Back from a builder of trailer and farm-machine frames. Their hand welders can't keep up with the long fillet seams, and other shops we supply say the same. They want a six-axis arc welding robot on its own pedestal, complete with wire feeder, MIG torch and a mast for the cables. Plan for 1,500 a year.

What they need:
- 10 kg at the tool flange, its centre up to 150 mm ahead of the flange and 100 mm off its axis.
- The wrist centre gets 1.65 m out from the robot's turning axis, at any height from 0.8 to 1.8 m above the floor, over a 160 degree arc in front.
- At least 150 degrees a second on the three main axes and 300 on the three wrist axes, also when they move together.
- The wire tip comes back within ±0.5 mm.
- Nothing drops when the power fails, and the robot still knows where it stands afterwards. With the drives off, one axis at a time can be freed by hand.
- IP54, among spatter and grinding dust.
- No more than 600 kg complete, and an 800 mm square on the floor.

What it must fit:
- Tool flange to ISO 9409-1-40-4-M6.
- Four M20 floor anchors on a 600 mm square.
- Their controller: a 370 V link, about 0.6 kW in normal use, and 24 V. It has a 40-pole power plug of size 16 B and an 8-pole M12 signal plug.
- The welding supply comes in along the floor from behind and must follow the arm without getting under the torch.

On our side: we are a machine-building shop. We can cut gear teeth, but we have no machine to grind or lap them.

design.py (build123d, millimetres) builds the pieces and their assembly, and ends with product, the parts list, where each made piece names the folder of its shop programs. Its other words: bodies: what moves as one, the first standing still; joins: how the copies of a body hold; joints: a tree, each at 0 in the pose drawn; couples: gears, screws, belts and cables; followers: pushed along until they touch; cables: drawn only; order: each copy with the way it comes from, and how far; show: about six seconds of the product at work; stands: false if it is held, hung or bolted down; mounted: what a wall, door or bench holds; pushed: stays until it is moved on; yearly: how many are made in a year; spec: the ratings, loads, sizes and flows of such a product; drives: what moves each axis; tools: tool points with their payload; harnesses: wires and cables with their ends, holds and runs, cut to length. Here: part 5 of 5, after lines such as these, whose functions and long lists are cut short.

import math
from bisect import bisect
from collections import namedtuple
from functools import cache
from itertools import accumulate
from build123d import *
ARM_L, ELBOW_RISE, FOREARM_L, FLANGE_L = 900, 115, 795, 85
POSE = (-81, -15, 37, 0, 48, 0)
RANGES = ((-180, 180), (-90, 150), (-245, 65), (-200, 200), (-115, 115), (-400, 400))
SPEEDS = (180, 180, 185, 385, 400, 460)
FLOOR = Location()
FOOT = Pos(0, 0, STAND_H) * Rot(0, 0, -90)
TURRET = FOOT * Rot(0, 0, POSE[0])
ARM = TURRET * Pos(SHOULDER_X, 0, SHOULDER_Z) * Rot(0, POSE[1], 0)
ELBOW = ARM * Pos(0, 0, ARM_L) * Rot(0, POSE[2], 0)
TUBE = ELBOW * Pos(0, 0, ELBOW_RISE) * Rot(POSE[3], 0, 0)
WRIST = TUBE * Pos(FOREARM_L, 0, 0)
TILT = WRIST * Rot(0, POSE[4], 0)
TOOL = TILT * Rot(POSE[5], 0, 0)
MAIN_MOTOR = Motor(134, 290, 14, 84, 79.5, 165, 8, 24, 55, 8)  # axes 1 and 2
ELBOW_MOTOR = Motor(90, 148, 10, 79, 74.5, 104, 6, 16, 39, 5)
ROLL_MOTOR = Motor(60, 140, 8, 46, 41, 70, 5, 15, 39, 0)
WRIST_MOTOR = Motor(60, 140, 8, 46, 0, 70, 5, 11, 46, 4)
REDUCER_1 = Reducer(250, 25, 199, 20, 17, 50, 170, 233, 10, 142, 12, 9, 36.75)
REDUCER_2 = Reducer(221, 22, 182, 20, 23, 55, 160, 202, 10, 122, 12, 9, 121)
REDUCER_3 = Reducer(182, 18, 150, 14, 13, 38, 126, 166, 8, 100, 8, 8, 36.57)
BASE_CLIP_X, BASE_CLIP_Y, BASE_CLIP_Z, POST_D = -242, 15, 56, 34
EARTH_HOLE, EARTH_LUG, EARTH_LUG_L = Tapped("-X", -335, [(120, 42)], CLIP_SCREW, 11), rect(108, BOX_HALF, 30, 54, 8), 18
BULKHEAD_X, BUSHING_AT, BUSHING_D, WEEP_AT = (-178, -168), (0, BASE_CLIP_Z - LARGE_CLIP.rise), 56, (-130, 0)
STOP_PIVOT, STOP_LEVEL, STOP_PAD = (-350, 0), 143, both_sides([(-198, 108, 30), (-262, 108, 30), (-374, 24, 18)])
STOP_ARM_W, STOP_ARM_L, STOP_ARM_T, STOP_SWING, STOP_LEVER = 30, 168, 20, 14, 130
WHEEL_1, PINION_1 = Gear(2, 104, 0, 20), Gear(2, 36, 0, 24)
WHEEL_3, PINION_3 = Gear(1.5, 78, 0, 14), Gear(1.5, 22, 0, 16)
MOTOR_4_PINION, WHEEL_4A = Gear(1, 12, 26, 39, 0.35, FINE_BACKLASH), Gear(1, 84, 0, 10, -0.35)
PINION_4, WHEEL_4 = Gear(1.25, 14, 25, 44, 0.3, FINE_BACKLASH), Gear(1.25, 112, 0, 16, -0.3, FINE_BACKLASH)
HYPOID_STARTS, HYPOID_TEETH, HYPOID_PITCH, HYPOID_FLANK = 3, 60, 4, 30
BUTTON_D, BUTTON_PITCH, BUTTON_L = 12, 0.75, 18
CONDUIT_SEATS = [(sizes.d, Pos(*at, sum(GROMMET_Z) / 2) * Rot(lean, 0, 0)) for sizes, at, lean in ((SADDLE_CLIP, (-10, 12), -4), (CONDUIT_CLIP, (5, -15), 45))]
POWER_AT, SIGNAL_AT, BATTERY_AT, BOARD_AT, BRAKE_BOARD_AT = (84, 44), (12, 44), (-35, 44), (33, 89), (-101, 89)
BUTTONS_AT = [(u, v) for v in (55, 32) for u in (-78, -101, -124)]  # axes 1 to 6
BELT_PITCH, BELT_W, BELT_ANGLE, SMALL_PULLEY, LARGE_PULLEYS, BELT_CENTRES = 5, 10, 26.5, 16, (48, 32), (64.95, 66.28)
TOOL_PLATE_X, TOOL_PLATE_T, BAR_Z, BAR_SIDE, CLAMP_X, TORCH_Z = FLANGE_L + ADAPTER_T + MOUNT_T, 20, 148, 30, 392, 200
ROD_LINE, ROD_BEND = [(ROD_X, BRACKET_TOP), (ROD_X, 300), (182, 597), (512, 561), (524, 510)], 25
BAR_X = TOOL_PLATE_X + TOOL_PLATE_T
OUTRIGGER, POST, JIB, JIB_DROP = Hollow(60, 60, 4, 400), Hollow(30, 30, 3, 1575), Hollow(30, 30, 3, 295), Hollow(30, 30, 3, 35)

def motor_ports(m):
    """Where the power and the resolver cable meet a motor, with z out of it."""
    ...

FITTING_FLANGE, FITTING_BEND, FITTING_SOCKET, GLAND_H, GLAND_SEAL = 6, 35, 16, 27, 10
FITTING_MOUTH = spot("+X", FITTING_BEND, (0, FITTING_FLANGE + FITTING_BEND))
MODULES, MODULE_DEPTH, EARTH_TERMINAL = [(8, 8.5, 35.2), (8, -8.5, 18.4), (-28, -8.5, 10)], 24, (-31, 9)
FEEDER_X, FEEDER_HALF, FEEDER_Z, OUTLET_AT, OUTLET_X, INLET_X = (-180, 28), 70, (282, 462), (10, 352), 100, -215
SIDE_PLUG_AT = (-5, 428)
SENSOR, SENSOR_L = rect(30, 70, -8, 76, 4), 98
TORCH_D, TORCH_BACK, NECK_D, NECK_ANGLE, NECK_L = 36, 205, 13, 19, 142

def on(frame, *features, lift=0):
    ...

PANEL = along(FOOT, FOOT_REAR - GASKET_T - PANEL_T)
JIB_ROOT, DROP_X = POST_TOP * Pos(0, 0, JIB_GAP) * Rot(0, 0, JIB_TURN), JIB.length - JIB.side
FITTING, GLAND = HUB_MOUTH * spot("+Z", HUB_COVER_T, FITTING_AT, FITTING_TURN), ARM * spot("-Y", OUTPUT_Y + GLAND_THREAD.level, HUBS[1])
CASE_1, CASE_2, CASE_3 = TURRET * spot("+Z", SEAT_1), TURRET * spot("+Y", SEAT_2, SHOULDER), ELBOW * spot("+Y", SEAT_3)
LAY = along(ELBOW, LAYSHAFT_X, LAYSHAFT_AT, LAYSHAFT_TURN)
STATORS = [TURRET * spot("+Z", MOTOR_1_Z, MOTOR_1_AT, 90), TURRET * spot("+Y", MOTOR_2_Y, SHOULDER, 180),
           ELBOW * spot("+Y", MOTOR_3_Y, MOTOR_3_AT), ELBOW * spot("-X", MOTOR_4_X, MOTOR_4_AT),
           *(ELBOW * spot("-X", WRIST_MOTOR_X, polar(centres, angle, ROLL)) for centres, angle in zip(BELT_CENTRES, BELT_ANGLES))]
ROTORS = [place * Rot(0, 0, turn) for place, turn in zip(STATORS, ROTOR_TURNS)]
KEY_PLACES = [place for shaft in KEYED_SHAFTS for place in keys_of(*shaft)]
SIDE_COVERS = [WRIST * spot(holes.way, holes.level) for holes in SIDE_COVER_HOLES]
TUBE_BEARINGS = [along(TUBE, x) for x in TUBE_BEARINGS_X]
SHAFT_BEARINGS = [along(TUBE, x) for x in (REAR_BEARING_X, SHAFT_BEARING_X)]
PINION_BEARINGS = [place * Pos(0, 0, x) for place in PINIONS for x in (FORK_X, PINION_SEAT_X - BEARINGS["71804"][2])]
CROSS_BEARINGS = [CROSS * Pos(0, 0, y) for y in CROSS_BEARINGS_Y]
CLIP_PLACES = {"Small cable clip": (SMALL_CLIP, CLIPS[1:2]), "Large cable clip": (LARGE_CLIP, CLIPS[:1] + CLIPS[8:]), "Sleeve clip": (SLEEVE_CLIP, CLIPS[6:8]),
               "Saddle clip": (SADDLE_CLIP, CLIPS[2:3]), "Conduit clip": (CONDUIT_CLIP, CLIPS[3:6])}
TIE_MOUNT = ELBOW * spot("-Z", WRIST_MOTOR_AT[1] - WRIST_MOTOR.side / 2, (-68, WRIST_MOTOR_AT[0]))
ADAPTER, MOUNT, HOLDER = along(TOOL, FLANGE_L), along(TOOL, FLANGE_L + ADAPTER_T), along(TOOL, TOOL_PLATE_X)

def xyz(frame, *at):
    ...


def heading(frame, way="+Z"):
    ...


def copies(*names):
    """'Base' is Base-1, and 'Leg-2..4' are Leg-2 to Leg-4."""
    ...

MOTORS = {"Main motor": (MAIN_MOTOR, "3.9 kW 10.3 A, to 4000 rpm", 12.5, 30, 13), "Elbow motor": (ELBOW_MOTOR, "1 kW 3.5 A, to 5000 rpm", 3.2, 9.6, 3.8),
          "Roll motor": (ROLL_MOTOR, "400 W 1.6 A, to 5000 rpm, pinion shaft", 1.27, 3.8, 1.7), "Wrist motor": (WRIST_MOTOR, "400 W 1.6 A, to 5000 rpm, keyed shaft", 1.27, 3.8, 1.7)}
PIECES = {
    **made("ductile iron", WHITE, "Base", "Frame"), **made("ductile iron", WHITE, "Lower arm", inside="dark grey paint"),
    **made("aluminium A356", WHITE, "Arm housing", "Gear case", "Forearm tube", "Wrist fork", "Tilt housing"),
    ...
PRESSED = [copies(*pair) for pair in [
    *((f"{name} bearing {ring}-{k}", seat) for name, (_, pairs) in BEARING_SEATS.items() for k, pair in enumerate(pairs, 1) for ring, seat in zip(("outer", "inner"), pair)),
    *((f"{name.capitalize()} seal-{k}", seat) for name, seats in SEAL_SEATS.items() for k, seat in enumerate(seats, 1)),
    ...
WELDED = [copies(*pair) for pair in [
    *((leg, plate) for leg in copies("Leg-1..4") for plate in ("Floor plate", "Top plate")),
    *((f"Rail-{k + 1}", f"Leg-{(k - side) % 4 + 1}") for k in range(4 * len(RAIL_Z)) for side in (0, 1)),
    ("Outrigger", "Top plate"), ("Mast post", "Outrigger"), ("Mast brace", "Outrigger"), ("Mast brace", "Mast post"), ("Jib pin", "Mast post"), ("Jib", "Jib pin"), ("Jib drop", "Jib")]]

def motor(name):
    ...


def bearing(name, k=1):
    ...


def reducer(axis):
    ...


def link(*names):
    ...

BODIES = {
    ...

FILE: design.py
    "flange": link("Flange spindle", "Bevel shim", "Large washer-5", "Spindle screw", "Tool adapter", "Adapter screw-1..4", "Breakaway mount", "Mount screw-1..4", "Tool plate",
                   "Tool plate screw-1..6", "Bar screw-1..2", "Seam sensor", "Torch bar", "Torch clamp", "Clamp foot screw-1..2", "Clamp screw", "Torch body", "Torch neck"),
}


def hinge(name, parent, child, frame, way="+Z", **more):
    return {"name": name, "type": "hinge", "on": parent, "moves": child, "at": xyz(frame), "axis": heading(frame, way), **more}


LINKS = ["stand", "turret", "lower arm", "elbow", "forearm", "tilt", "flange"]
AXES = [(CASE_1, "+Z"), (ARM, "+Y"), (ELBOW, "+Y"), (TUBE_BEARINGS[0], "+Z"), (TILT, "+Y"), (ADAPTER, "+Z")]
# The ranges are those of the bare robot. In this cell the controller also keeps arm, feeder and rod off the mast and motor 1,
# and turns the wrist no further than the torch's hose allows
JOINTS = [hinge(f"axis {k + 1}", *LINKS[k:k + 2], *AXES[k], range=[end - POSE[k] for end in RANGES[k]]) for k in range(6)]
JOINTS += [hinge(name, parent, name, *place) for name, parent, *place in [
    ("input 1", "turret", CASE_1), ("rotor 1", "turret", ROTORS[0]), ("rotor 2", "turret", ROTORS[1]), ("input 3", "elbow", CASE_3), ("rotor 3", "elbow", ROTORS[2]),
    ("layshaft", "elbow", LAY), *((f"rotor {k + 1}", "elbow", ROTORS[k], "-Z") for k in (3, 4, 5)),
    ("shaft 5", "forearm", SHAFT_BEARINGS[1]), ("shaft 6", "forearm", SHAFT_BEARINGS[1]), ("pinion 5", "forearm", PINION_BEARINGS[0]), ("pinion 6", "forearm", PINION_BEARINGS[2]),
    ("cross shaft", "forearm", CROSS_BEARINGS[0])]]
JOINTS.append(hinge("stop arm", "stand", "stop arm", FOOT * Pos(*STOP_PIVOT, STOP_LEVEL), range=[-STOP_SWING, STOP_SWING]))


def couple(follows, drive, ratio, *between, **more):
    return {"follows": follows, "drive": drive, **({"ratio": ratio} if ratio else {}), "between": copies(*between), **more}


HYPOID_RATIO = HYPOID_TEETH / HYPOID_STARTS
SPUR_1, SPUR_3, SPUR_4A, SPUR_4B = (a.teeth / b.teeth for a, b in ((WHEEL_1, PINION_1), (WHEEL_3, PINION_3), (WHEEL_4A, MOTOR_4_PINION), (WHEEL_4, PINION_4)))
RATIOS = [REDUCER_1.ratio * SPUR_1, REDUCER_2.ratio, REDUCER_3.ratio * SPUR_3, SPUR_4A * SPUR_4B,
          LARGE_PULLEYS[0] / SMALL_PULLEY * HYPOID_RATIO, LARGE_PULLEYS[1] / SMALL_PULLEY * HYPOID_RATIO]
# The wrist is a differential: motor 5 turns with axis 4 too, and motor 6 with axes 4 and 5, as the drives say under "with".
COUPLES = [
    couple("input 1", "axis 1", REDUCER_1.ratio, "Reducer 1 input", "Reducer 1 output", unit=True), couple("rotor 1", "input 1", -SPUR_1, "Motor pinion 1", "Centre wheel 1"),
    couple("rotor 2", "axis 2", REDUCER_2.ratio, "Reducer 2 input", "Reducer 2 output", unit=True),
    couple("input 3", "axis 3", REDUCER_3.ratio, "Reducer 3 input", "Reducer 3 output", unit=True), couple("rotor 3", "input 3", -SPUR_3, "Motor pinion 3", "Centre wheel 3"),
    couple("layshaft", "axis 4", -SPUR_4B, "Layshaft", "Roll wheel"), couple("rotor 4", "layshaft", -SPUR_4A, "Roll motor rotor", "Lay wheel"),
    couple("pinion 5", "axis 5", HYPOID_RATIO, "Hypoid pinion-1", "Hypoid wheel-1"), couple("shaft 5", "pinion 5", -1, "Tube gear", "Wrist gear-1"),
    couple("rotor 5", "shaft 5", None, "Motor pulley-1", "Pulley 5", belt="Belt 5-1"),
    couple("cross shaft", "axis 6", 1, "Cross shaft", "Bevel gear"), couple("pinion 6", "cross shaft", -HYPOID_RATIO, "Hypoid pinion-2", "Hypoid wheel-2"),
    couple("shaft 6", "pinion 6", -1, "Wrist gear-3", "Wrist gear-2"), couple("rotor 6", "shaft 6", None, "Motor pulley-2", "Pulley 6", belt="Belt 6-1")]
# Motor, efficiency, and the rated and peak N m that the gearing bears: the reducers on axes 1 to 3, the spur teeth on 4, the belt on 5,
# the bevel teeth on 6. The controller holds each motor's current to these.
DRIVE_TRAINS = [("Main motor", 1, 0.8, 980, 2450), ("Main motor", 2, 0.8, 1225, 3060), ("Elbow motor", 1, 0.8, 343, 850),
                ("Roll motor", 1, 0.9, 64, 120), ("Wrist motor", 1, 0.65, 35, 60), ("Wrist motor", 2, 0.6, 14, 24)]
DRIVES = [{"joint": f"axis {k + 1}", "by": [f"{name} stator-{copy}", f"{name} rotor-{copy}"], "rated": min(rated, int(MOTORS[name][2] * RATIOS[k] * efficiency)),
           "peak": min(peak, int(MOTORS[name][3] * RATIOS[k] * efficiency)), "speed": SPEEDS[k], "brake": True, **({"with": f"axis {k}"} if k > 3 else {})}
          for k, (name, copy, efficiency, rated, peak) in enumerate(DRIVE_TRAINS)]


# ---------------------------------------------------------------- order of assembly
def first(*names):
    return {"put": [c for name in names for c in ([name] if name[0] == "@" else copies(name))]}


def put(frame, way, travel, *lots):
    """One step for each lot, all from the same side."""
    return [{**first(*([lot] if isinstance(lot, str) else lot)), "from": heading(frame, way), "travel": travel} for lot in lots]


def lead(name, *moves):
    """A way in of several moves, each (frame, way, length), told from the place outward."""
    return [{**first(name), "path": [[length * v for v in heading(frame, way)] for frame, way, length in moves]}]


def over_rim(name, back, *before):
    return lead(name, *before, (ELBOW, "-X", back), (ELBOW, "+Z", 32), (ELBOW, "-X", 60))


def group(name, start, *rest):
    return {"group": name, "steps": [first(*([start] if isinstance(start, str) else start)), *(step for steps_ in rest for step in steps_)]}


def put_key(k):
    return put(KEY_PLACES[k - 1], "+Z", 5, f"Key-{k}")


# Axes 1 to 4 and the wrist each have an oil room of their own, with a plug to fill and one to drain or vent. The forearm between its two seals
# is dry, and the tilt housing beyond the cross seal is packed with grease. The flat joints (reducer flanges, gear case, roll wheel, sealing plate,
# bearing sleeve, trunnion spacer, spindle cap) are closed with flange sealant. Sealant, oil and grease are no pieces
# The reducers and motors 1 to 4 are bought with a radial lip seal on their shafts, which holds the oil. The V-rings keep dust and spatter off the reducers' seals.
ORDER = [
    # wrist
    group("spindle cap", "Spindle cap", put(TOOL, "+X", 20, "Spindle seal")),
    group("spindle", "Flange spindle", put(TOOL, "-X", 80, "@spindle cap", bearing("Spindle", 2), "Spindle spacer", bearing("Spindle", 1), "Bevel shim"), put_key(9),
          put(TOOL, "-X", 30, "Bevel gear", "Large washer-5", "Spindle screw")),
    group("tilt housing", "Tilt housing", put(TILT, "+X", 80, "@spindle", "Cap screw-1..4"), put(TILT, "-Y", 20, bearing("Sleeve"))),
    group("sleeve", "Bearing sleeve", put(WRIST, "+Y", 30, "Cross seal", "Sleeve shim")),
    group("cross shaft", "Cross shaft", put(WRIST, "-Y", 50, "Cross shim", bearing("Cross"), "@sleeve", "Hub shim", bearing("Hub")), put_key(8), put(WRIST, "-Y", 30, "Wheel hub")),
    *(group(f"pinion {4 + k}", f"Hypoid pinion-{k}", put(WRIST, "-X", 50, f"Pinion shim-{k}", bearing("Pinion", 2 * k - 1)), put(WRIST, "+X", 80, bearing("Pinion", 2 * k)), put_key(5 + k)) for k in (1, 2)),
    *(group(f"side cover {k}", f"Side cover-{k}", put(place, "-Z", 10, f"Side cover O-ring-{k}")) for k, place in enumerate(SIDE_COVERS, 1)),
    group("wrist", "Wrist fork", put(WRIST, "-X", 160, "@pinion 5", "@pinion 6", "Guide pin-1..2", "Sealing plate", "Wrist gear-1..2"), put(WRIST, "+X", 150, "Wrist damper", "@tilt housing"),
          put(WRIST, "-Y", 70, "@cross shaft", "Sleeve screw-1..4", "Wheel shim-2", "Hypoid wheel-2", "Hub screw-1..4", "End washer", "Hub screw-5", "@side cover 2", "Side cover screw-9..16"),
          put(WRIST, "+Y", 70, "Wrist seal", "Trunnion spacer", bearing("Trunnion"), "Bearing retainer", "Retainer screw-1..4", "Trunnion", "Trunnion dowel", "Wheel shim-1", "Hypoid wheel-1",
              "Trunnion screw-1..4", "@side cover 1", "Side cover screw-1..8", "Oil plug-11..13")),
    # motors and reducers
    group("motor 1", motor("Main motor-1"), put(STATORS[0], "-Z", 70, "Main motor O-ring-1", "Motor pinion 1")),
    group("motor 2", motor("Main motor-2"), put(STATORS[1], "-Z", 70, "Main motor O-ring-2")),
    group("motor 3", motor("Elbow motor"), put(STATORS[2], "-Z", 50, "Elbow motor O-ring", "Motor pinion 3")),

    group("motor 4", motor("Roll motor"), put(STATORS[3], "-Z", 50, "Roll motor O-ring")),
    *(group(f"motor {4 + k}", motor(f"Wrist motor-{k}"), put(ELBOW, "+X", 60, f"Motor plate-{k}", f"Motor pulley-{k}"), put(ELBOW, "-X", 160, f"Wrist motor screw-{4 * k - 3}..{4 * k}")) for k in (1, 2)),
    *(group(f"reducer {k}", reducer(k), put(place, "-Z", 190, f"Cable tube {k}", f"V-ring {k}"), put(place, "+Z", 70, f"Centre wheel {k}", f"Wheel {k} screw-1..6", bearing(name)))
      for k, place, name in ((1, CASE_1, "Turret"), (3, CASE_3, "Elbow"))),
    # upper arm
    group("drive tube", "Drive tube", put(TUBE, "-X", 20, "Needle bearing-1", "Needle seal"), put(TUBE, "+X", 40, "Needle bearing-2", bearing("Shaft", 2)), put_key(3)),
    group("drive shaft", "Drive shaft", put_key(5), put(TUBE, "+X", 40, "Wrist gear-3"), put(TUBE, "-X", 580, "Thrust washer-2")),
    group("layshaft", "Layshaft", put_key(1), put(ELBOW, "-X", 40, "Lay wheel", "Layshaft shim", bearing("Layshaft", 1))),
    group("forearm", "Forearm tube", put(TUBE, "-X", 140, "Seal sleeve"), put(TUBE, "+X", 60, "Forearm seal-2"), put(TUBE, "-Z", 20, "Index pin")),
    group("gear case", "Gear case", put(ELBOW, "+X", 140, "Oil plug-10", bearing("Tube", 2), "Tube seal", "@forearm"),
          put(ELBOW, "-X", 80, bearing("Tube", 1), bearing("Layshaft", 2), "Tube shim", "Roll wheel", "Roll wheel screw-1..8", "Forearm seal-1", bearing("Shaft", 1), "@layshaft"),
          put(ELBOW, "+X", 580, "@drive tube", "Keeper screw-1..2", "Tube gear", "@drive shaft"), put(ELBOW, "+Z", 20, "Oil plug-9"), put(ELBOW, "-Y", 90, "Elbow post", "Elbow damper")),
    group("upper arm", "Arm housing", put(ELBOW, "-X", 170, "Large cable clip-2", "Clip screw-8"),
          put(ELBOW, "-Y", 120, "Elbow seal", "@reducer 3", "Case 3 screw-1..12", "Elbow bushing", "Elbow gland"), put(ELBOW, "+Y", 200, "Oil plug-7..8", "@motor 3", "Elbow motor screw-1..4"),
          put(ELBOW, "+X", 80, "Shaft seal", "Case dowel-1..2", "@gear case", "Gear case screw-1..9"),
          over_rim("Key-2", 40, (KEY_PLACES[1], "+Z", 5)), over_rim("Pulley 5", 39), over_rim("Thrust washer-1", 25), over_rim("Key-4", 19, (KEY_PLACES[3], "+Z", 5)), over_rim("Pulley 6", 19),
          put(ELBOW, "-X", 170, "@motor 4", "Roll motor screw-1..4", "@motor 5", "@motor 6"),
          # Each endless belt is slipped over its pulleys while the motor plate is loose
          [{**first(belt), "in_place": "wound"} for belt in ("Belt 5", "Belt 6")], put(ELBOW, "-X", 50, "Large washer-1..4", "Plate screw-1..4"), put(ELBOW, "-Z", 10, "Tie mount"),
          put(TUBE, "+X", 60, "@wrist"), *(lead(f"Wrist screw-{k}", (TUBE, "-X", 90), (TUBE, way, 60)) for k, way in enumerate(("+Y", "+Z", "-Y", "-Z"), 1))),
    # base and gear unit
    group("panel", "Connector panel", put(PANEL, "-Z", 40, "Power socket", "Socket screw-1..4", "Signal socket", "Button guard-1..6", "Brake release button-1..6"),
          put(PANEL, "+Z", 30, "Battery", "Socket screw-5..6", "Standoff-1..10", ["Measurement board", "Brake board"], "Board screw-1..10")),
    group("gear unit", "Frame", put(TURRET, "-Z", 160, "Turret seal", "@reducer 1", "Case 1 screw-1..12", "Cable liner", "Stop pin", "Stop pin screw"),
          lead("Turret grommet", (TURRET, "+Z", 9), (TURRET, "-X", 260)),
          put(TURRET, "-Y", 90, reducer(2), "Case 2 screw-1..12", "V-ring 2"), put(TURRET, "+Y", 60, "Oil plug-1..6")),
    group("lower arm", "Lower arm", put(ARM, "+Y", 110, "Shoulder post-1..2", "Shoulder damper-1..2", "Sleeve clip-1..2", "Clip screw-6..7"),
          put(ARM, "+X", 30, "Chafe pad", "Chafe pad screw-1..2")),
    group("guard", "Loop bracket", put(TURRET, "+Z", 25, "Cable guard", "Clip screw-9..10"), put(TURRET, "-Y", 25, "Conduit clip-3", "Clip screw-5")),
    group("robot", "Base", lead("Cable bushing", (FOOT, "+X", 170), (FOOT, "-Z", 90)), put(FOOT, "+X", 30, "Oil plug-14"),
          put(FOOT, "+Z", 60, "Base post-1..2", "Base damper-1..2", "Stop arm", "Shoulder screw", "@gear unit"), put(FOOT, "-Z", 170, "Output 1 screw-1..9"),
          put(TURRET, "+Z", 320, "@motor 1", "Main motor screw-1..4"), put(TURRET, "+Y", 320, "@motor 2", "Main motor screw-5..8"),
          put(FOOT, "-Z", 70, ["Small cable clip-1", "Large cable clip-1"], "Clip screw-1..2"),
          put(TURRET, "+Z", 25, "@guard", ["Saddle clip", "Conduit clip-1..2"], ["Guard screw-1..2", "Clip screw-3..4"]),
          put(ARM, "-Y", 160, "@lower arm", "Output 2 screw-1..9"), put(ARM, "+Y", 60, "@upper arm"),
          put(ARM, "-Y", 160, "Output 3 screw-1..8", "Hub cover", "Hub cover screw-1..6", "Conduit fitting", "Clip screw-11..12", ["Small sealing cap", "Large sealing cap"]),
          put(FOOT, "-X", 90, "Earth screw", "Panel gasket", "Gasket spacer-1..8", "@panel", "Panel screw-1..8"), put(FOOT, "-Z", 70, ["Base sealing cap", "Large sealing cap-2"]),
          put(ELBOW, "-X", 220, "Cover gasket", "Gasket spacer-9..13", "Elbow cover", "Cover washer-1..5", "Cover screw-1..5")),
    # welding equipment
    group("rod", "Rod foot", put(ELBOW, "+Z", 30, "Cable rod"), put(ELBOW, "+X", 50, "Rod pin", "Rod screw")),
    group("feeder", "Feeder bracket", put(ELBOW, "+Z", 30, "@rod"), put(ELBOW, "-X", 60, "Wire feeder"), put(ELBOW, "-Z", 30, "Feeder screw-1..8")),
    group("adapter", "Tool adapter", put(TOOL, "-X", 20, "Flange pin")),
    group("mount", "Breakaway mount", put(TOOL, "-X", 20, "Holder dowel-1..2"), put(TOOL, "+X", 20, "Holder dowel-3..4")),
    group("sensor", "Seam sensor", put(TOOL, "-X", 20, "Holder dowel-5..6")),
    group("torch bar", "Torch bar", put(TOOL, "-X", 20, "Holder dowel-7..8"), put(TOOL, "+X", 20, "Holder dowel-9..10")),
    group("torch holder", "Tool plate", put(TOOL, "+X", 30, "@torch bar", "@sensor"), put(TOOL, "-X", 40, ["Tool plate screw-5..6", "Bar screw-1..2"]),
          put(TOOL, "+X", 60, "Torch clamp", "Clamp foot screw-1..2"), put(TOOL, "-X", 50, "Torch body"), put(TOOL, "+X", 20, "Torch neck"), put(TOOL, "+Y", 40, "Clamp screw")),
    # pedestal, and the robot on it
    first("Floor plate"),
    *put(FLOOR, "+Z", 1000, "Leg-1..4", *copies("Rail-1..12")),
    *put(FLOOR, "+Z", 100, "Top plate", "Outrigger", "Mast post", "Mast brace", "Jib pin", "Jib"), *put(FLOOR, "-Z", 30, "Jib drop"),
    *put(FLOOR, "+Z", 60, "Guide sleeve-1..2", "@robot"),
    *(step for k, way in enumerate(("+X", "+Y", "-Y"), 1) for name in ("washer", "screw") for step in lead(f"Foot {name}-{k}", (FOOT, "+Z", 60), (FOOT, way, 80))),
    *put(ELBOW, "+Z", 120, "@feeder"), *put(ELBOW, "+Y", 30, "Bracket screw-1..2"), *put(ELBOW, "-Y", 30, "Bracket screw-3..4"),
    *put(TOOL, "+X", 40, "@adapter", "Adapter screw-1..4", "@mount", "Mount screw-1..4", "@torch holder", "Tool plate screw-1..4"),
]

# ---------------------------------------------------------------- wiring
LINK_NETS = ("+24V", "GND", "TX+", "TX-", "RX+", "RX-")
CORE_COLOURS = ("white", "brown", "green", "yellow", "grey", "pink")
MOTOR_FRAMES = [MAIN_MOTOR, MAIN_MOTOR, ELBOW_MOTOR, ROLL_MOTOR, WRIST_MOTOR, WRIST_MOTOR]
MOTOR_WIRES = [("AWG16", 10.3), ("AWG16", 10.3), ("AWG20", 3.5), ("AWG22", 1.6), ("AWG22", 1.6), ("AWG22", 1.6)]
RESOLVER_PLUGS = {"J1": (1, 2), "J2": (3, 4), "J5": (5, 6)}  # on the measurement board, with their axes
BRAKE_PLUGS = {"J3": (1, 2), "J4": (3, 4, 5, 6)}  # on the brake board
BRAKE_FEED, BRAKE_AMPS, PAIR_D = ("BRAKES", "RELEASE", "0V"), 0.6, 2.6


def resolver_nets(axis):
    """Three pairs, each followed by its screen."""
    return [net for pair in ("EXC", f"SIN{axis}", f"COS{axis}") for net in (pair + "+", pair + "-", "GND")]


def end(copy, by, place, **more):
    return {"on": copy, "by": by, "at": xyz(place), "out": heading(place), "row": heading(place, "+X"), **more}


def clip(name, k=1):
    sizes, places = CLIP_PLACES[name]
    return {"by": f"{name}-{k}", "at": xyz(places[k - 1], -sizes.reach, 0, sizes.rise), "along": heading(places[k - 1], "+Y")}


def grip(copy, place, z=0):
    return {"by": copy, "at": xyz(place, 0, 0, z), "along": heading(place)}


def breakout(frame, at, way):
    return {"at": xyz(frame, at), "along": heading(frame, way)}


def strap(copy, frame, at, way):
    return {"tie": copy, "at": xyz(frame, at), "along": heading(frame, way)}


def motor_harness(name, ref, module, **more):
    """Phases and earth of each motor from the power socket, its brake from the brake board, and its resolver from the measurement board."""
    axes, wires, cables = BRAKE_PLUGS[ref], [], []
    ends = {"power": end("Power socket-1", f"Mini-Fit 2x{2 * len(axes)}", PANEL * Pos(*POWER_AT) * Pos(*MODULES[module][:2], MODULE_DEPTH), amps=13),  # high-current contacts
            "brakes": {"board": "Brake board-1", "ref": ref},
            **{plug: {"board": "Measurement board-1", "ref": plug} for plug, served in RESOLVER_PLUGS.items() if served[0] in axes}}
    for at_base in ends.values():
        at_base["fitted_in_place"] = True
    for k, axis in enumerate(axes):
        m, (size, amps) = MOTOR_FRAMES[axis - 1], MOTOR_WIRES[axis - 1]
        for letter, by, port in zip("mr", ("M17 6", "M12 12") if m is MAIN_MOTOR else ("Mini-Fit 2x3", "Micro-Fit 2x5"), motor_ports(m)):
            ends[f"{letter}{axis}"] = end(DRIVES[axis - 1]["by"][0], by, STATORS[axis - 1] * port, keyed="by its axis number and its length")
        leads = [(f"{phase}{axis}", f"power.{4 * k + pin}", f"{size} {colour}", amps) for pin, (phase, colour) in enumerate(zip("UVW", ("black", "brown", "grey")), 1)]
        leads += [("PE", f"power.{4 * k + 4}", f"{size} green-yellow", 0),
                  (f"BRAKE{axis}", f"brakes.{k + 1}", "AWG22 red", BRAKE_AMPS), ("0V", f"brakes.{len(axes) + k + 1}", "AWG22 blue", BRAKE_AMPS)]
        wires += [[net, source, f"m{axis}.{pin}", f"{wire} PTFE flex 600 V", load] for pin, (net, source, wire, load) in enumerate(leads, 1)]
        plug, served = next(item for item in RESOLVER_PLUGS.items() if axis in item[1])
        nets = resolver_nets(axis)
        for pair in range(3):
            colours = (*CORE_COLOURS[2 * pair:2 * pair + 2], "screen")
            cables.append({"kind": "2x0.14 twisted pair screened robot cable", "d": PAIR_D, "from": plug, "to": f"r{axis}",
                           "cores": [[nets[pin - 1], str(len(nets) * served.index(axis) + pin), str(pin), colour, 0.03] for pin, colour in enumerate(colours, 3 * pair + 1)]})
    return {"name": name, "after": "Conduit fitting-1", "ends": ends, "wires": wires, "cables": cables, **more}


def covered(*via, cover="sleeve"):
    return {"via": list(via), "cover": cover}


def through(frame, *points):
    return [xyz(frame, at) for at in points]


# Through axes 1 and 3 the fine wires and thin screened pairs lie loose and greased in closed rooms, with no common cover.
# They have 260 and 220 mm along the axis to twist in: 700 degrees a metre at the ends of the ranges, where a pair bears 770.
# Round axis 2 the conduit lies in a loop across the axis, which winds and unwinds like a clock spring: it is bent, not twisted.
# From the turret grommet to the elbow gland no wire is bare. In the open lower arm the sleeve is of silicone-coated glass fibre, against spatter.
# Every lead in the base has a service loop, so that the panel comes 150 mm out with all plugs in.
SMALL_CONDUIT, LARGE_CONDUIT = "conduit 14", "conduit 17"
HARNESSES = [
    motor_harness("Motors 1 and 2", "J3", 1, holds={"base": clip("Small cable clip"), "mouth": grip("Turret grommet-1", TURRET * CONDUIT_SEATS[0][1]), "saddle": clip("Saddle clip")}, runs=[
        *(covered(plug, length, *through(FOOT, *way), "base", cover="ties") for plug, length, way in (
            ("power", 320, [(-335, 60, 24), (-335, -60, 24), (-305, -85, 26), (-283, -50, 36)]),
            ("brakes", 330, [(-320, -128, 100), (-255, -120, 90), (-255, -78, 80), (-298, -50, 66)]),
            ("J1", 340, [(-335, 75, 72), (-328, -45, 62), (-302, -72, 52), (-282, -42, 48)]))),
        ["base", 508, *through(FOOT, (-170, -BASE_CLIP_Y, BUSHING_AT[1]), (-60, -15, 34), (-6, -12, 70), (4, -10, 160)), "mouth"],
        covered("mouth", 106, *through(TURRET, (-18, 31, 353)), "saddle", cover=SMALL_CONDUIT),
        *(covered("saddle", 345 + shift, *through(TURRET, (-34, 120, 376), (-85 - shift, 180, 440), (-135 - shift, 180, 535)), port) for port, shift in (("m1", 14), ("r1", -8))),
        *(covered("saddle", 258, *through(TURRET, (-30, 140, 378), (-36, 215, 412 + shift), (-10, 262, 440 + shift)), port) for port, shift in (("m2", 12), ("r2", -12)))]),
    motor_harness("Motors 3 to 6", "J4", 0, holds={
        **{name: clip(piece, k) for piece, names in (("Large cable clip", ("base", "elbow")), ("Conduit clip", ("frame", "guard", "loop")), ("Sleeve clip", ("arm low", "arm high")))
           for k, name in enumerate(names, 1)},
        "mouth": grip("Turret grommet-1", TURRET * CONDUIT_SEATS[1][1]), "hub": grip("Conduit fitting-1", FITTING * FITTING_MOUTH, FITTING_SOCKET / 2),
        "gland": grip("Elbow gland-1", GLAND, GLAND_H - GLAND_SEAL / 2), "wrist motors": strap("Tie mount-1", TIE_MOUNT, (0, 0, 11), "-X")}, runs=[
        *(covered(plug, length, *through(FOOT, *way), "base", cover="ties") for plug, length, way in (
            ("power", 310, [(-315, 92, 48), (-265, 125, 32), (-232, 95, 26), (-265, 66, 26), (-290, 40, 36)]),
            ("brakes", 340, [(-345, -80, 90), (-318, 0, 86), (-312, 65, 74), (-284, 72, 58), (-282, 35, 50)]),
            ("J2", 310, [(-320, 95, 92), (-262, 118, 90), (-252, 78, 84), (-292, 48, 68)]),
            ("J5", 305, [(-330, 50, 102), (-285, 88, 112), (-268, 52, 108), (-298, 18, 78)]))),
        ["base", 512, *through(FOOT, (-170, BASE_CLIP_Y, BUSHING_AT[1]), (-60, 15, 34), (-6, 12, 70), (-4, 10, 160)), "mouth"],
        covered("mouth", 98, *through(TURRET, (1, -56, 327)), "frame", 254, *through(TURRET, (14, -220, 324), (-12, -287, 323)), "guard",
                258, *through(TURRET, (-132, -314, 345), (-154, -329, 398), (-132, -344, 452)), "loop",
                620, *through(TURRET, (50, -384, 455), (153, -427, 460), (237, -417, 526), (225, -337, 594), (165, -282, 579)), "hub", cover=LARGE_CONDUIT),
        covered("hub", 520, *through(FITTING, (10, 0, 31), (0, 0, 0)), *through(ARM, (-22, -182, 70), (-8, -180, 300)), "arm low", 170, "arm high",
                310, *through(ARM, (-2, -190, 820), (0, -172, 886)), "gland"),
        ["gland", 239, xyz(ARM, 0, 0, ARM_L), "elbow"],
        covered("elbow", 150, *through(ELBOW, (10, 146, 12), (14, 156, 50), (-6, 146, 72)), "m3", cover="ties"),
        covered("elbow", 160, *through(ELBOW, (16, 140, 10), (24, 138, 48), (4, 120, 74)), "r3", cover="ties"),
        covered("elbow", 225, *through(ELBOW, (10, 142, 18), (12, 132, 58), (6, 94, 76), (-20, 70, 96)), "wrist motors", cover="ties"),
        *(covered("wrist motors", length, *through(ELBOW, *way), xyz(STATORS[axis - 1] * port, 0, 0, 30), f"{letter}{axis}")
          for axis, lengths, way in ((4, (205, 220), [(-122, 45, 125), (-115, 10, 185)]), (5, (110, 150), [(-124, 66, 104)]), (6, (195, 210), [(-120, 45, 116), (-130, -20, 132)]))
          for letter, length, port in zip("mr", lengths, motor_ports(WRIST_MOTOR)))]),
    {"name": "Signal lead", "after": "Board screw-1",
     "ends": {"socket": end("Signal socket-1", "lead", PANEL * Pos(*SIGNAL_AT, 12), pitch=1.5), "board": {"board": "Measurement board-1", "ref": "J3"}},
     "runs": [covered("socket", 105, *through(PANEL, (4, 48, 42), (-30, 72, 52)), "board", cover="twisted")],
     "wires": [[net, f"socket.{pin}", f"board.{pin}", f"AWG24 {colour}", 0.3] for pin, (net, colour) in enumerate(zip(LINK_NETS, CORE_COLOURS), 1)]},
    {"name": "Battery lead", "after": "Board screw-1",
     "ends": {"battery": end("Battery-1", "lead", PANEL * Pos(*BATTERY_AT) * Pos(-14, 0, 18), pitch=2), "board": {"board": "Measurement board-1", "ref": "J4"}},
     "runs": [covered("battery", 75, xyz(PANEL, -56, 68, 46), "board", cover="twisted")],
     "wires": [["VBAT", "battery.1", "board.1", "AWG24 red", 0.01], ["GND", "battery.2", "board.2", "AWG24 black", 0.01]]},
    {"name": "Brake supply lead", "after": "Board screw-1",
     "ends": {"power": end("Power socket-1", "Mini-Fit 2x2", PANEL * Pos(*POWER_AT) * Pos(*MODULES[2][:2], MODULE_DEPTH)), "board": {"board": "Brake board-1", "ref": "J1"}},
     "runs": [covered("power", 200, *through(PANEL, (36, 34, 58), (-50, 50, 62), (-76, 82, 54)), "board", cover="twisted")],
     "wires": [[net, f"power.{pin}", f"board.{pin}", f"AWG20 {colour}", 6 * BRAKE_AMPS] for pin, (net, colour) in enumerate(zip(BRAKE_FEED, ("red", "orange", "blue")), 1)]},
    {"name": "Brake release lead", "after": "Board screw-1",
     "ends": {"board": {"board": "Brake board-1", "ref": "J2"},
              **{f"b{axis}": end(f"Brake release button-{axis}", "lead", PANEL * Pos(*at, BUTTON_L), pitch=3) for axis, at in enumerate(BUTTONS_AT, 1)}},
     "holds": {"fan": breakout(PANEL, (BUTTONS_AT[1][0], 58, 52), "-Y")},
     "runs": [covered("board", 32, "fan", cover="ties"), *(["fan", length, f"b{axis}"] for axis, length in enumerate((44, 36, 44, 55, 50, 55), 1))],
     "wires": [[net, f"board.{pin}", f"b{axis}.{pole}", f"AWG24 {colour}", BRAKE_AMPS]
               for axis in range(1, 7) for pole, (net, pin, colour) in enumerate((("RELEASE", 6 + axis, "orange"), (f"BRAKE{axis}", axis, "red")), 1)]},
    {"name": "Earth lead", "after": "Earth screw-1",
     "ends": {"power": end("Power socket-1", "ferrule", PANEL * Pos(*POWER_AT) * Pos(*EARTH_TERMINAL, MODULE_DEPTH)),
              "base": end("Earth screw-1", "ring M5", on(FOOT, EARTH_HOLE)[0], out=heading(FOOT, "+Z"), row=heading(FOOT, "-X"))},
     "runs": [["power", 380, *through(FOOT, (-300, 56, 46), (-215, 80, 56), (-215, 130, 84), (-305, 135, 104)), "base"]],  # the longest lead, so that it is the last to pull tight
     "wires": [["PE", "power.1", "base.1", "2.5 mm2 green-yellow flex"]]},
]
# The supply rails all come from the controller, whose two stop channels cut the drives and drop the brakes.
#   370 V link, one inverter for each axis: power socket, harness "Motors 1 and 2" or "Motors 3 to 6", phases and earth of the motor.
#     Axes 1 and 2 take 10.3 A (25 A peak), axis 3 takes 3.5 A (10.5), axes 4 to 6 take 1.6 A (4.8).
#   Earth: power socket, "Earth lead", a screw of its own in the base; each motor has its earth wire.
#   24 V 3.6 A from the brake relay (BRAKES): power socket, "Brake supply lead", brake board J1, a diode for each axis, J3 or J4, 0.6 A to each brake.
#   24 V for release by hand (RELEASE), live only while the drives are off: the same lead, J2, "Brake release lead". Each button frees its own axis alone.
#   24 V 0.3 A: signal socket, "Signal lead", measurement board J3. The board makes 12 V for the exciter and 3.3 V for the logic.
#   Resolvers: measurement board J1, J2 and J5. Each has three screened pairs in its motor's harness; each screen has a pin on the board's ground.
#   7.2 V: battery, "Battery lead", measurement board J4. With the controller off it pulses the resolvers, so that turns are still counted.
#   Feeder (42 V), torch (350 A) and seam sensor (24 V) are fed from the welding source, through the hose packs that come with them.
def hose(d, start, finish, *legs):
    """A hose or cord from legs of (body, frame, points); start and finish are its ways at the ends."""
    marks = [(name, Vector(xyz(frame, at))) for name, frame, points in legs for at in points]
    ways = [heading(legs[0][1], start), *(list((c - a).normalized()) for (_, a), (_, c) in zip(marks, marks[2:])), heading(legs[-1][1], finish)]
    return {"d": d, "finish": "black rubber", "through": [[name, list(at), way] for (name, at), way in zip(marks, ways)]}


TORCH_HOSE_D, SUPPLY_HOSE_D, SLING_AT, MAST_SLING_AT = 33, 30, (490, 20, 402), (732, -230, 1985)
CABLES = [
    hose(TORCH_HOSE_D, "+X", "+X", ("elbow", ELBOW, [(OUTLET_X, *OUTLET_AT), (190, 16, 358), (327, 20, 362), SLING_AT, (560, 36, 384), (620, 66, 305)]),
         ("forearm", TUBE, [(689, 100, 65), (767, 104, -2), (866, 84, -10)]), ("flange", TOOL, [(TORCH_BACK, 0, TORCH_Z)])),
    hose(SUPPLY_HOSE_D, "-X", "+X", ("elbow", ELBOW, [(INLET_X, 0, OUTLET_AT[1])]),
         ("stand", FLOOR, [(285, 30, 2756), (368, 10, 2686), (400, -20, 2480), (389, -60, 2100), (386, -100, 1796), (446, -160, 1670), (528, -215, 1750), (628, -230, 1930), MAST_SLING_AT,
                           (821, -230, 1853), (876, -230, 1359), (934, -230, 917), (1090, -230, 455), (1130, -230, 120), (1260, -230, SUPPLY_HOSE_D / 2)])),
    hose(4, "-Z", "-Z", ("elbow", ELBOW, [(ROD_LINE[-1][0], 0, ROD_LINE[-1][1]), Vector(SLING_AT) + (0, 0, TORCH_HOSE_D / 2)])),
    hose(6, "-Z", "-Z", ("stand", JIB_ROOT, [(DROP_X, 0, -JIB_DROP.length)]), ("stand", FLOOR, [Vector(MAST_SLING_AT) + (0, 0, SUPPLY_HOSE_D / 2)])),
    hose(12, "+Y", "-Z", ("elbow", ELBOW, [(SIDE_PLUG_AT[0], FEEDER_HALF + 22, SIDE_PLUG_AT[1]), (-60, 135, 405), (-200, 100, 335)]),
         ("stand", FLOOR, [(330, -20, 2660), (372, -24, 2440), (368, -60, 2100)])),  # gas hose
    hose(7, "+Z", "-Y", ("flange", TOOL, [(BAR_X + 24, 50, SENSOR[2][1]), (172, 46, 165), (TORCH_BACK + 10, TORCH_HOSE_D / 2, TORCH_Z)])),  # lead of the seam sensor, into the torch's pack
    hose(7, "-X", "-Z", ("elbow", ELBOW, [(327, 40, 362), (150, 68, 372), (0, FEEDER_HALF + 6, 374), (FEEDER_X[0], FEEDER_HALF + 6, 358)]),
         ("stand", FLOOR, [(320, -4, 2730), (380, -22, 2600)])),  # the same lead, from that pack past the feeder into the supply pack
]

# Taught points of a fillet weld 600 mm long: the angles of the six axes, and the seconds to get there
WELD = [((-50, -5, 20, 0, -45, 0), 0.9), ((-34, 8, 22, 15, 75, -25), 0.7), ((-23.4, 20.1, 31.1, 24.2, 37.7, -41.5), 0.5), ((-23.4, 27.9, 34, 32, 28.2, -50.8), 0.4),
        ((-15.4, 25.8, 37.9, 35, 24.7, -46.3), 0.6), ((-6.9, 24.6, 40.1, 37.1, 21.7, -40.1), 0.6), ((2.1, 24.3, 40.6, 37.4, 19.2, -31.8), 0.6), ((10.9, 25, 39.3, 35.1, 17.4, -21), 0.6),
        ((10.9, 16.6, 36.2, 21.8, 27.6, -6.7), 0.4), (POSE, 1.2)]
ARC_ON = range(4, 8)
ROBOT_KG, PEDESTAL_KG, WELDING_KG = 250, 228, 11

product = {
    "name": "Six-axis arc welding robot on its pedestal",
    "yearly": 1500,
    "pieces": PIECES,
    "bodies": BODIES,
    "joins": [*([*pair, "press"] for pair in PRESSED), *([*pair, "weld"] for pair in WELDED),
              ["Wrist damper-1", "Wrist fork-1", "glue"], ["Tie mount-1", "Wrist motor stator-1", "glue"], ["Torch body-1", "Torch clamp-1", "clamp"]],
    "joints": JOINTS,
    "couples": COUPLES,
    "followers": [{"joint": "stop arm", "between": ["Stop arm-1", "Stop pin-1"], "pushed": True}],
    "drives": DRIVES,
    "tools": [{"on": "Flange spindle-1", "at": xyz(ADAPTER), "payload_kg": 10}],
    "order": ORDER,
    "harnesses": HARNESSES,
    "cables": CABLES,
    "show": [{"move": {f"axis {k + 1}": round(angle - POSE[k], 1) for k, angle in enumerate(angles)}, "seconds": seconds, "steady": n in ARC_ON} for n, (angles, seconds) in enumerate(WELD)],
    "spec": {"grams": 1000 * (ROBOT_KG + PEDESTAL_KG + WELDING_KG), "volts": 370, "watts": 600, "ip": 54, "mates": [["Flange spindle-1", "PCD 40"]]},
    "stands": False,
    "mounted": ["Floor plate-1"],  # by four M20 anchors, which belong to the floor and are left out
}
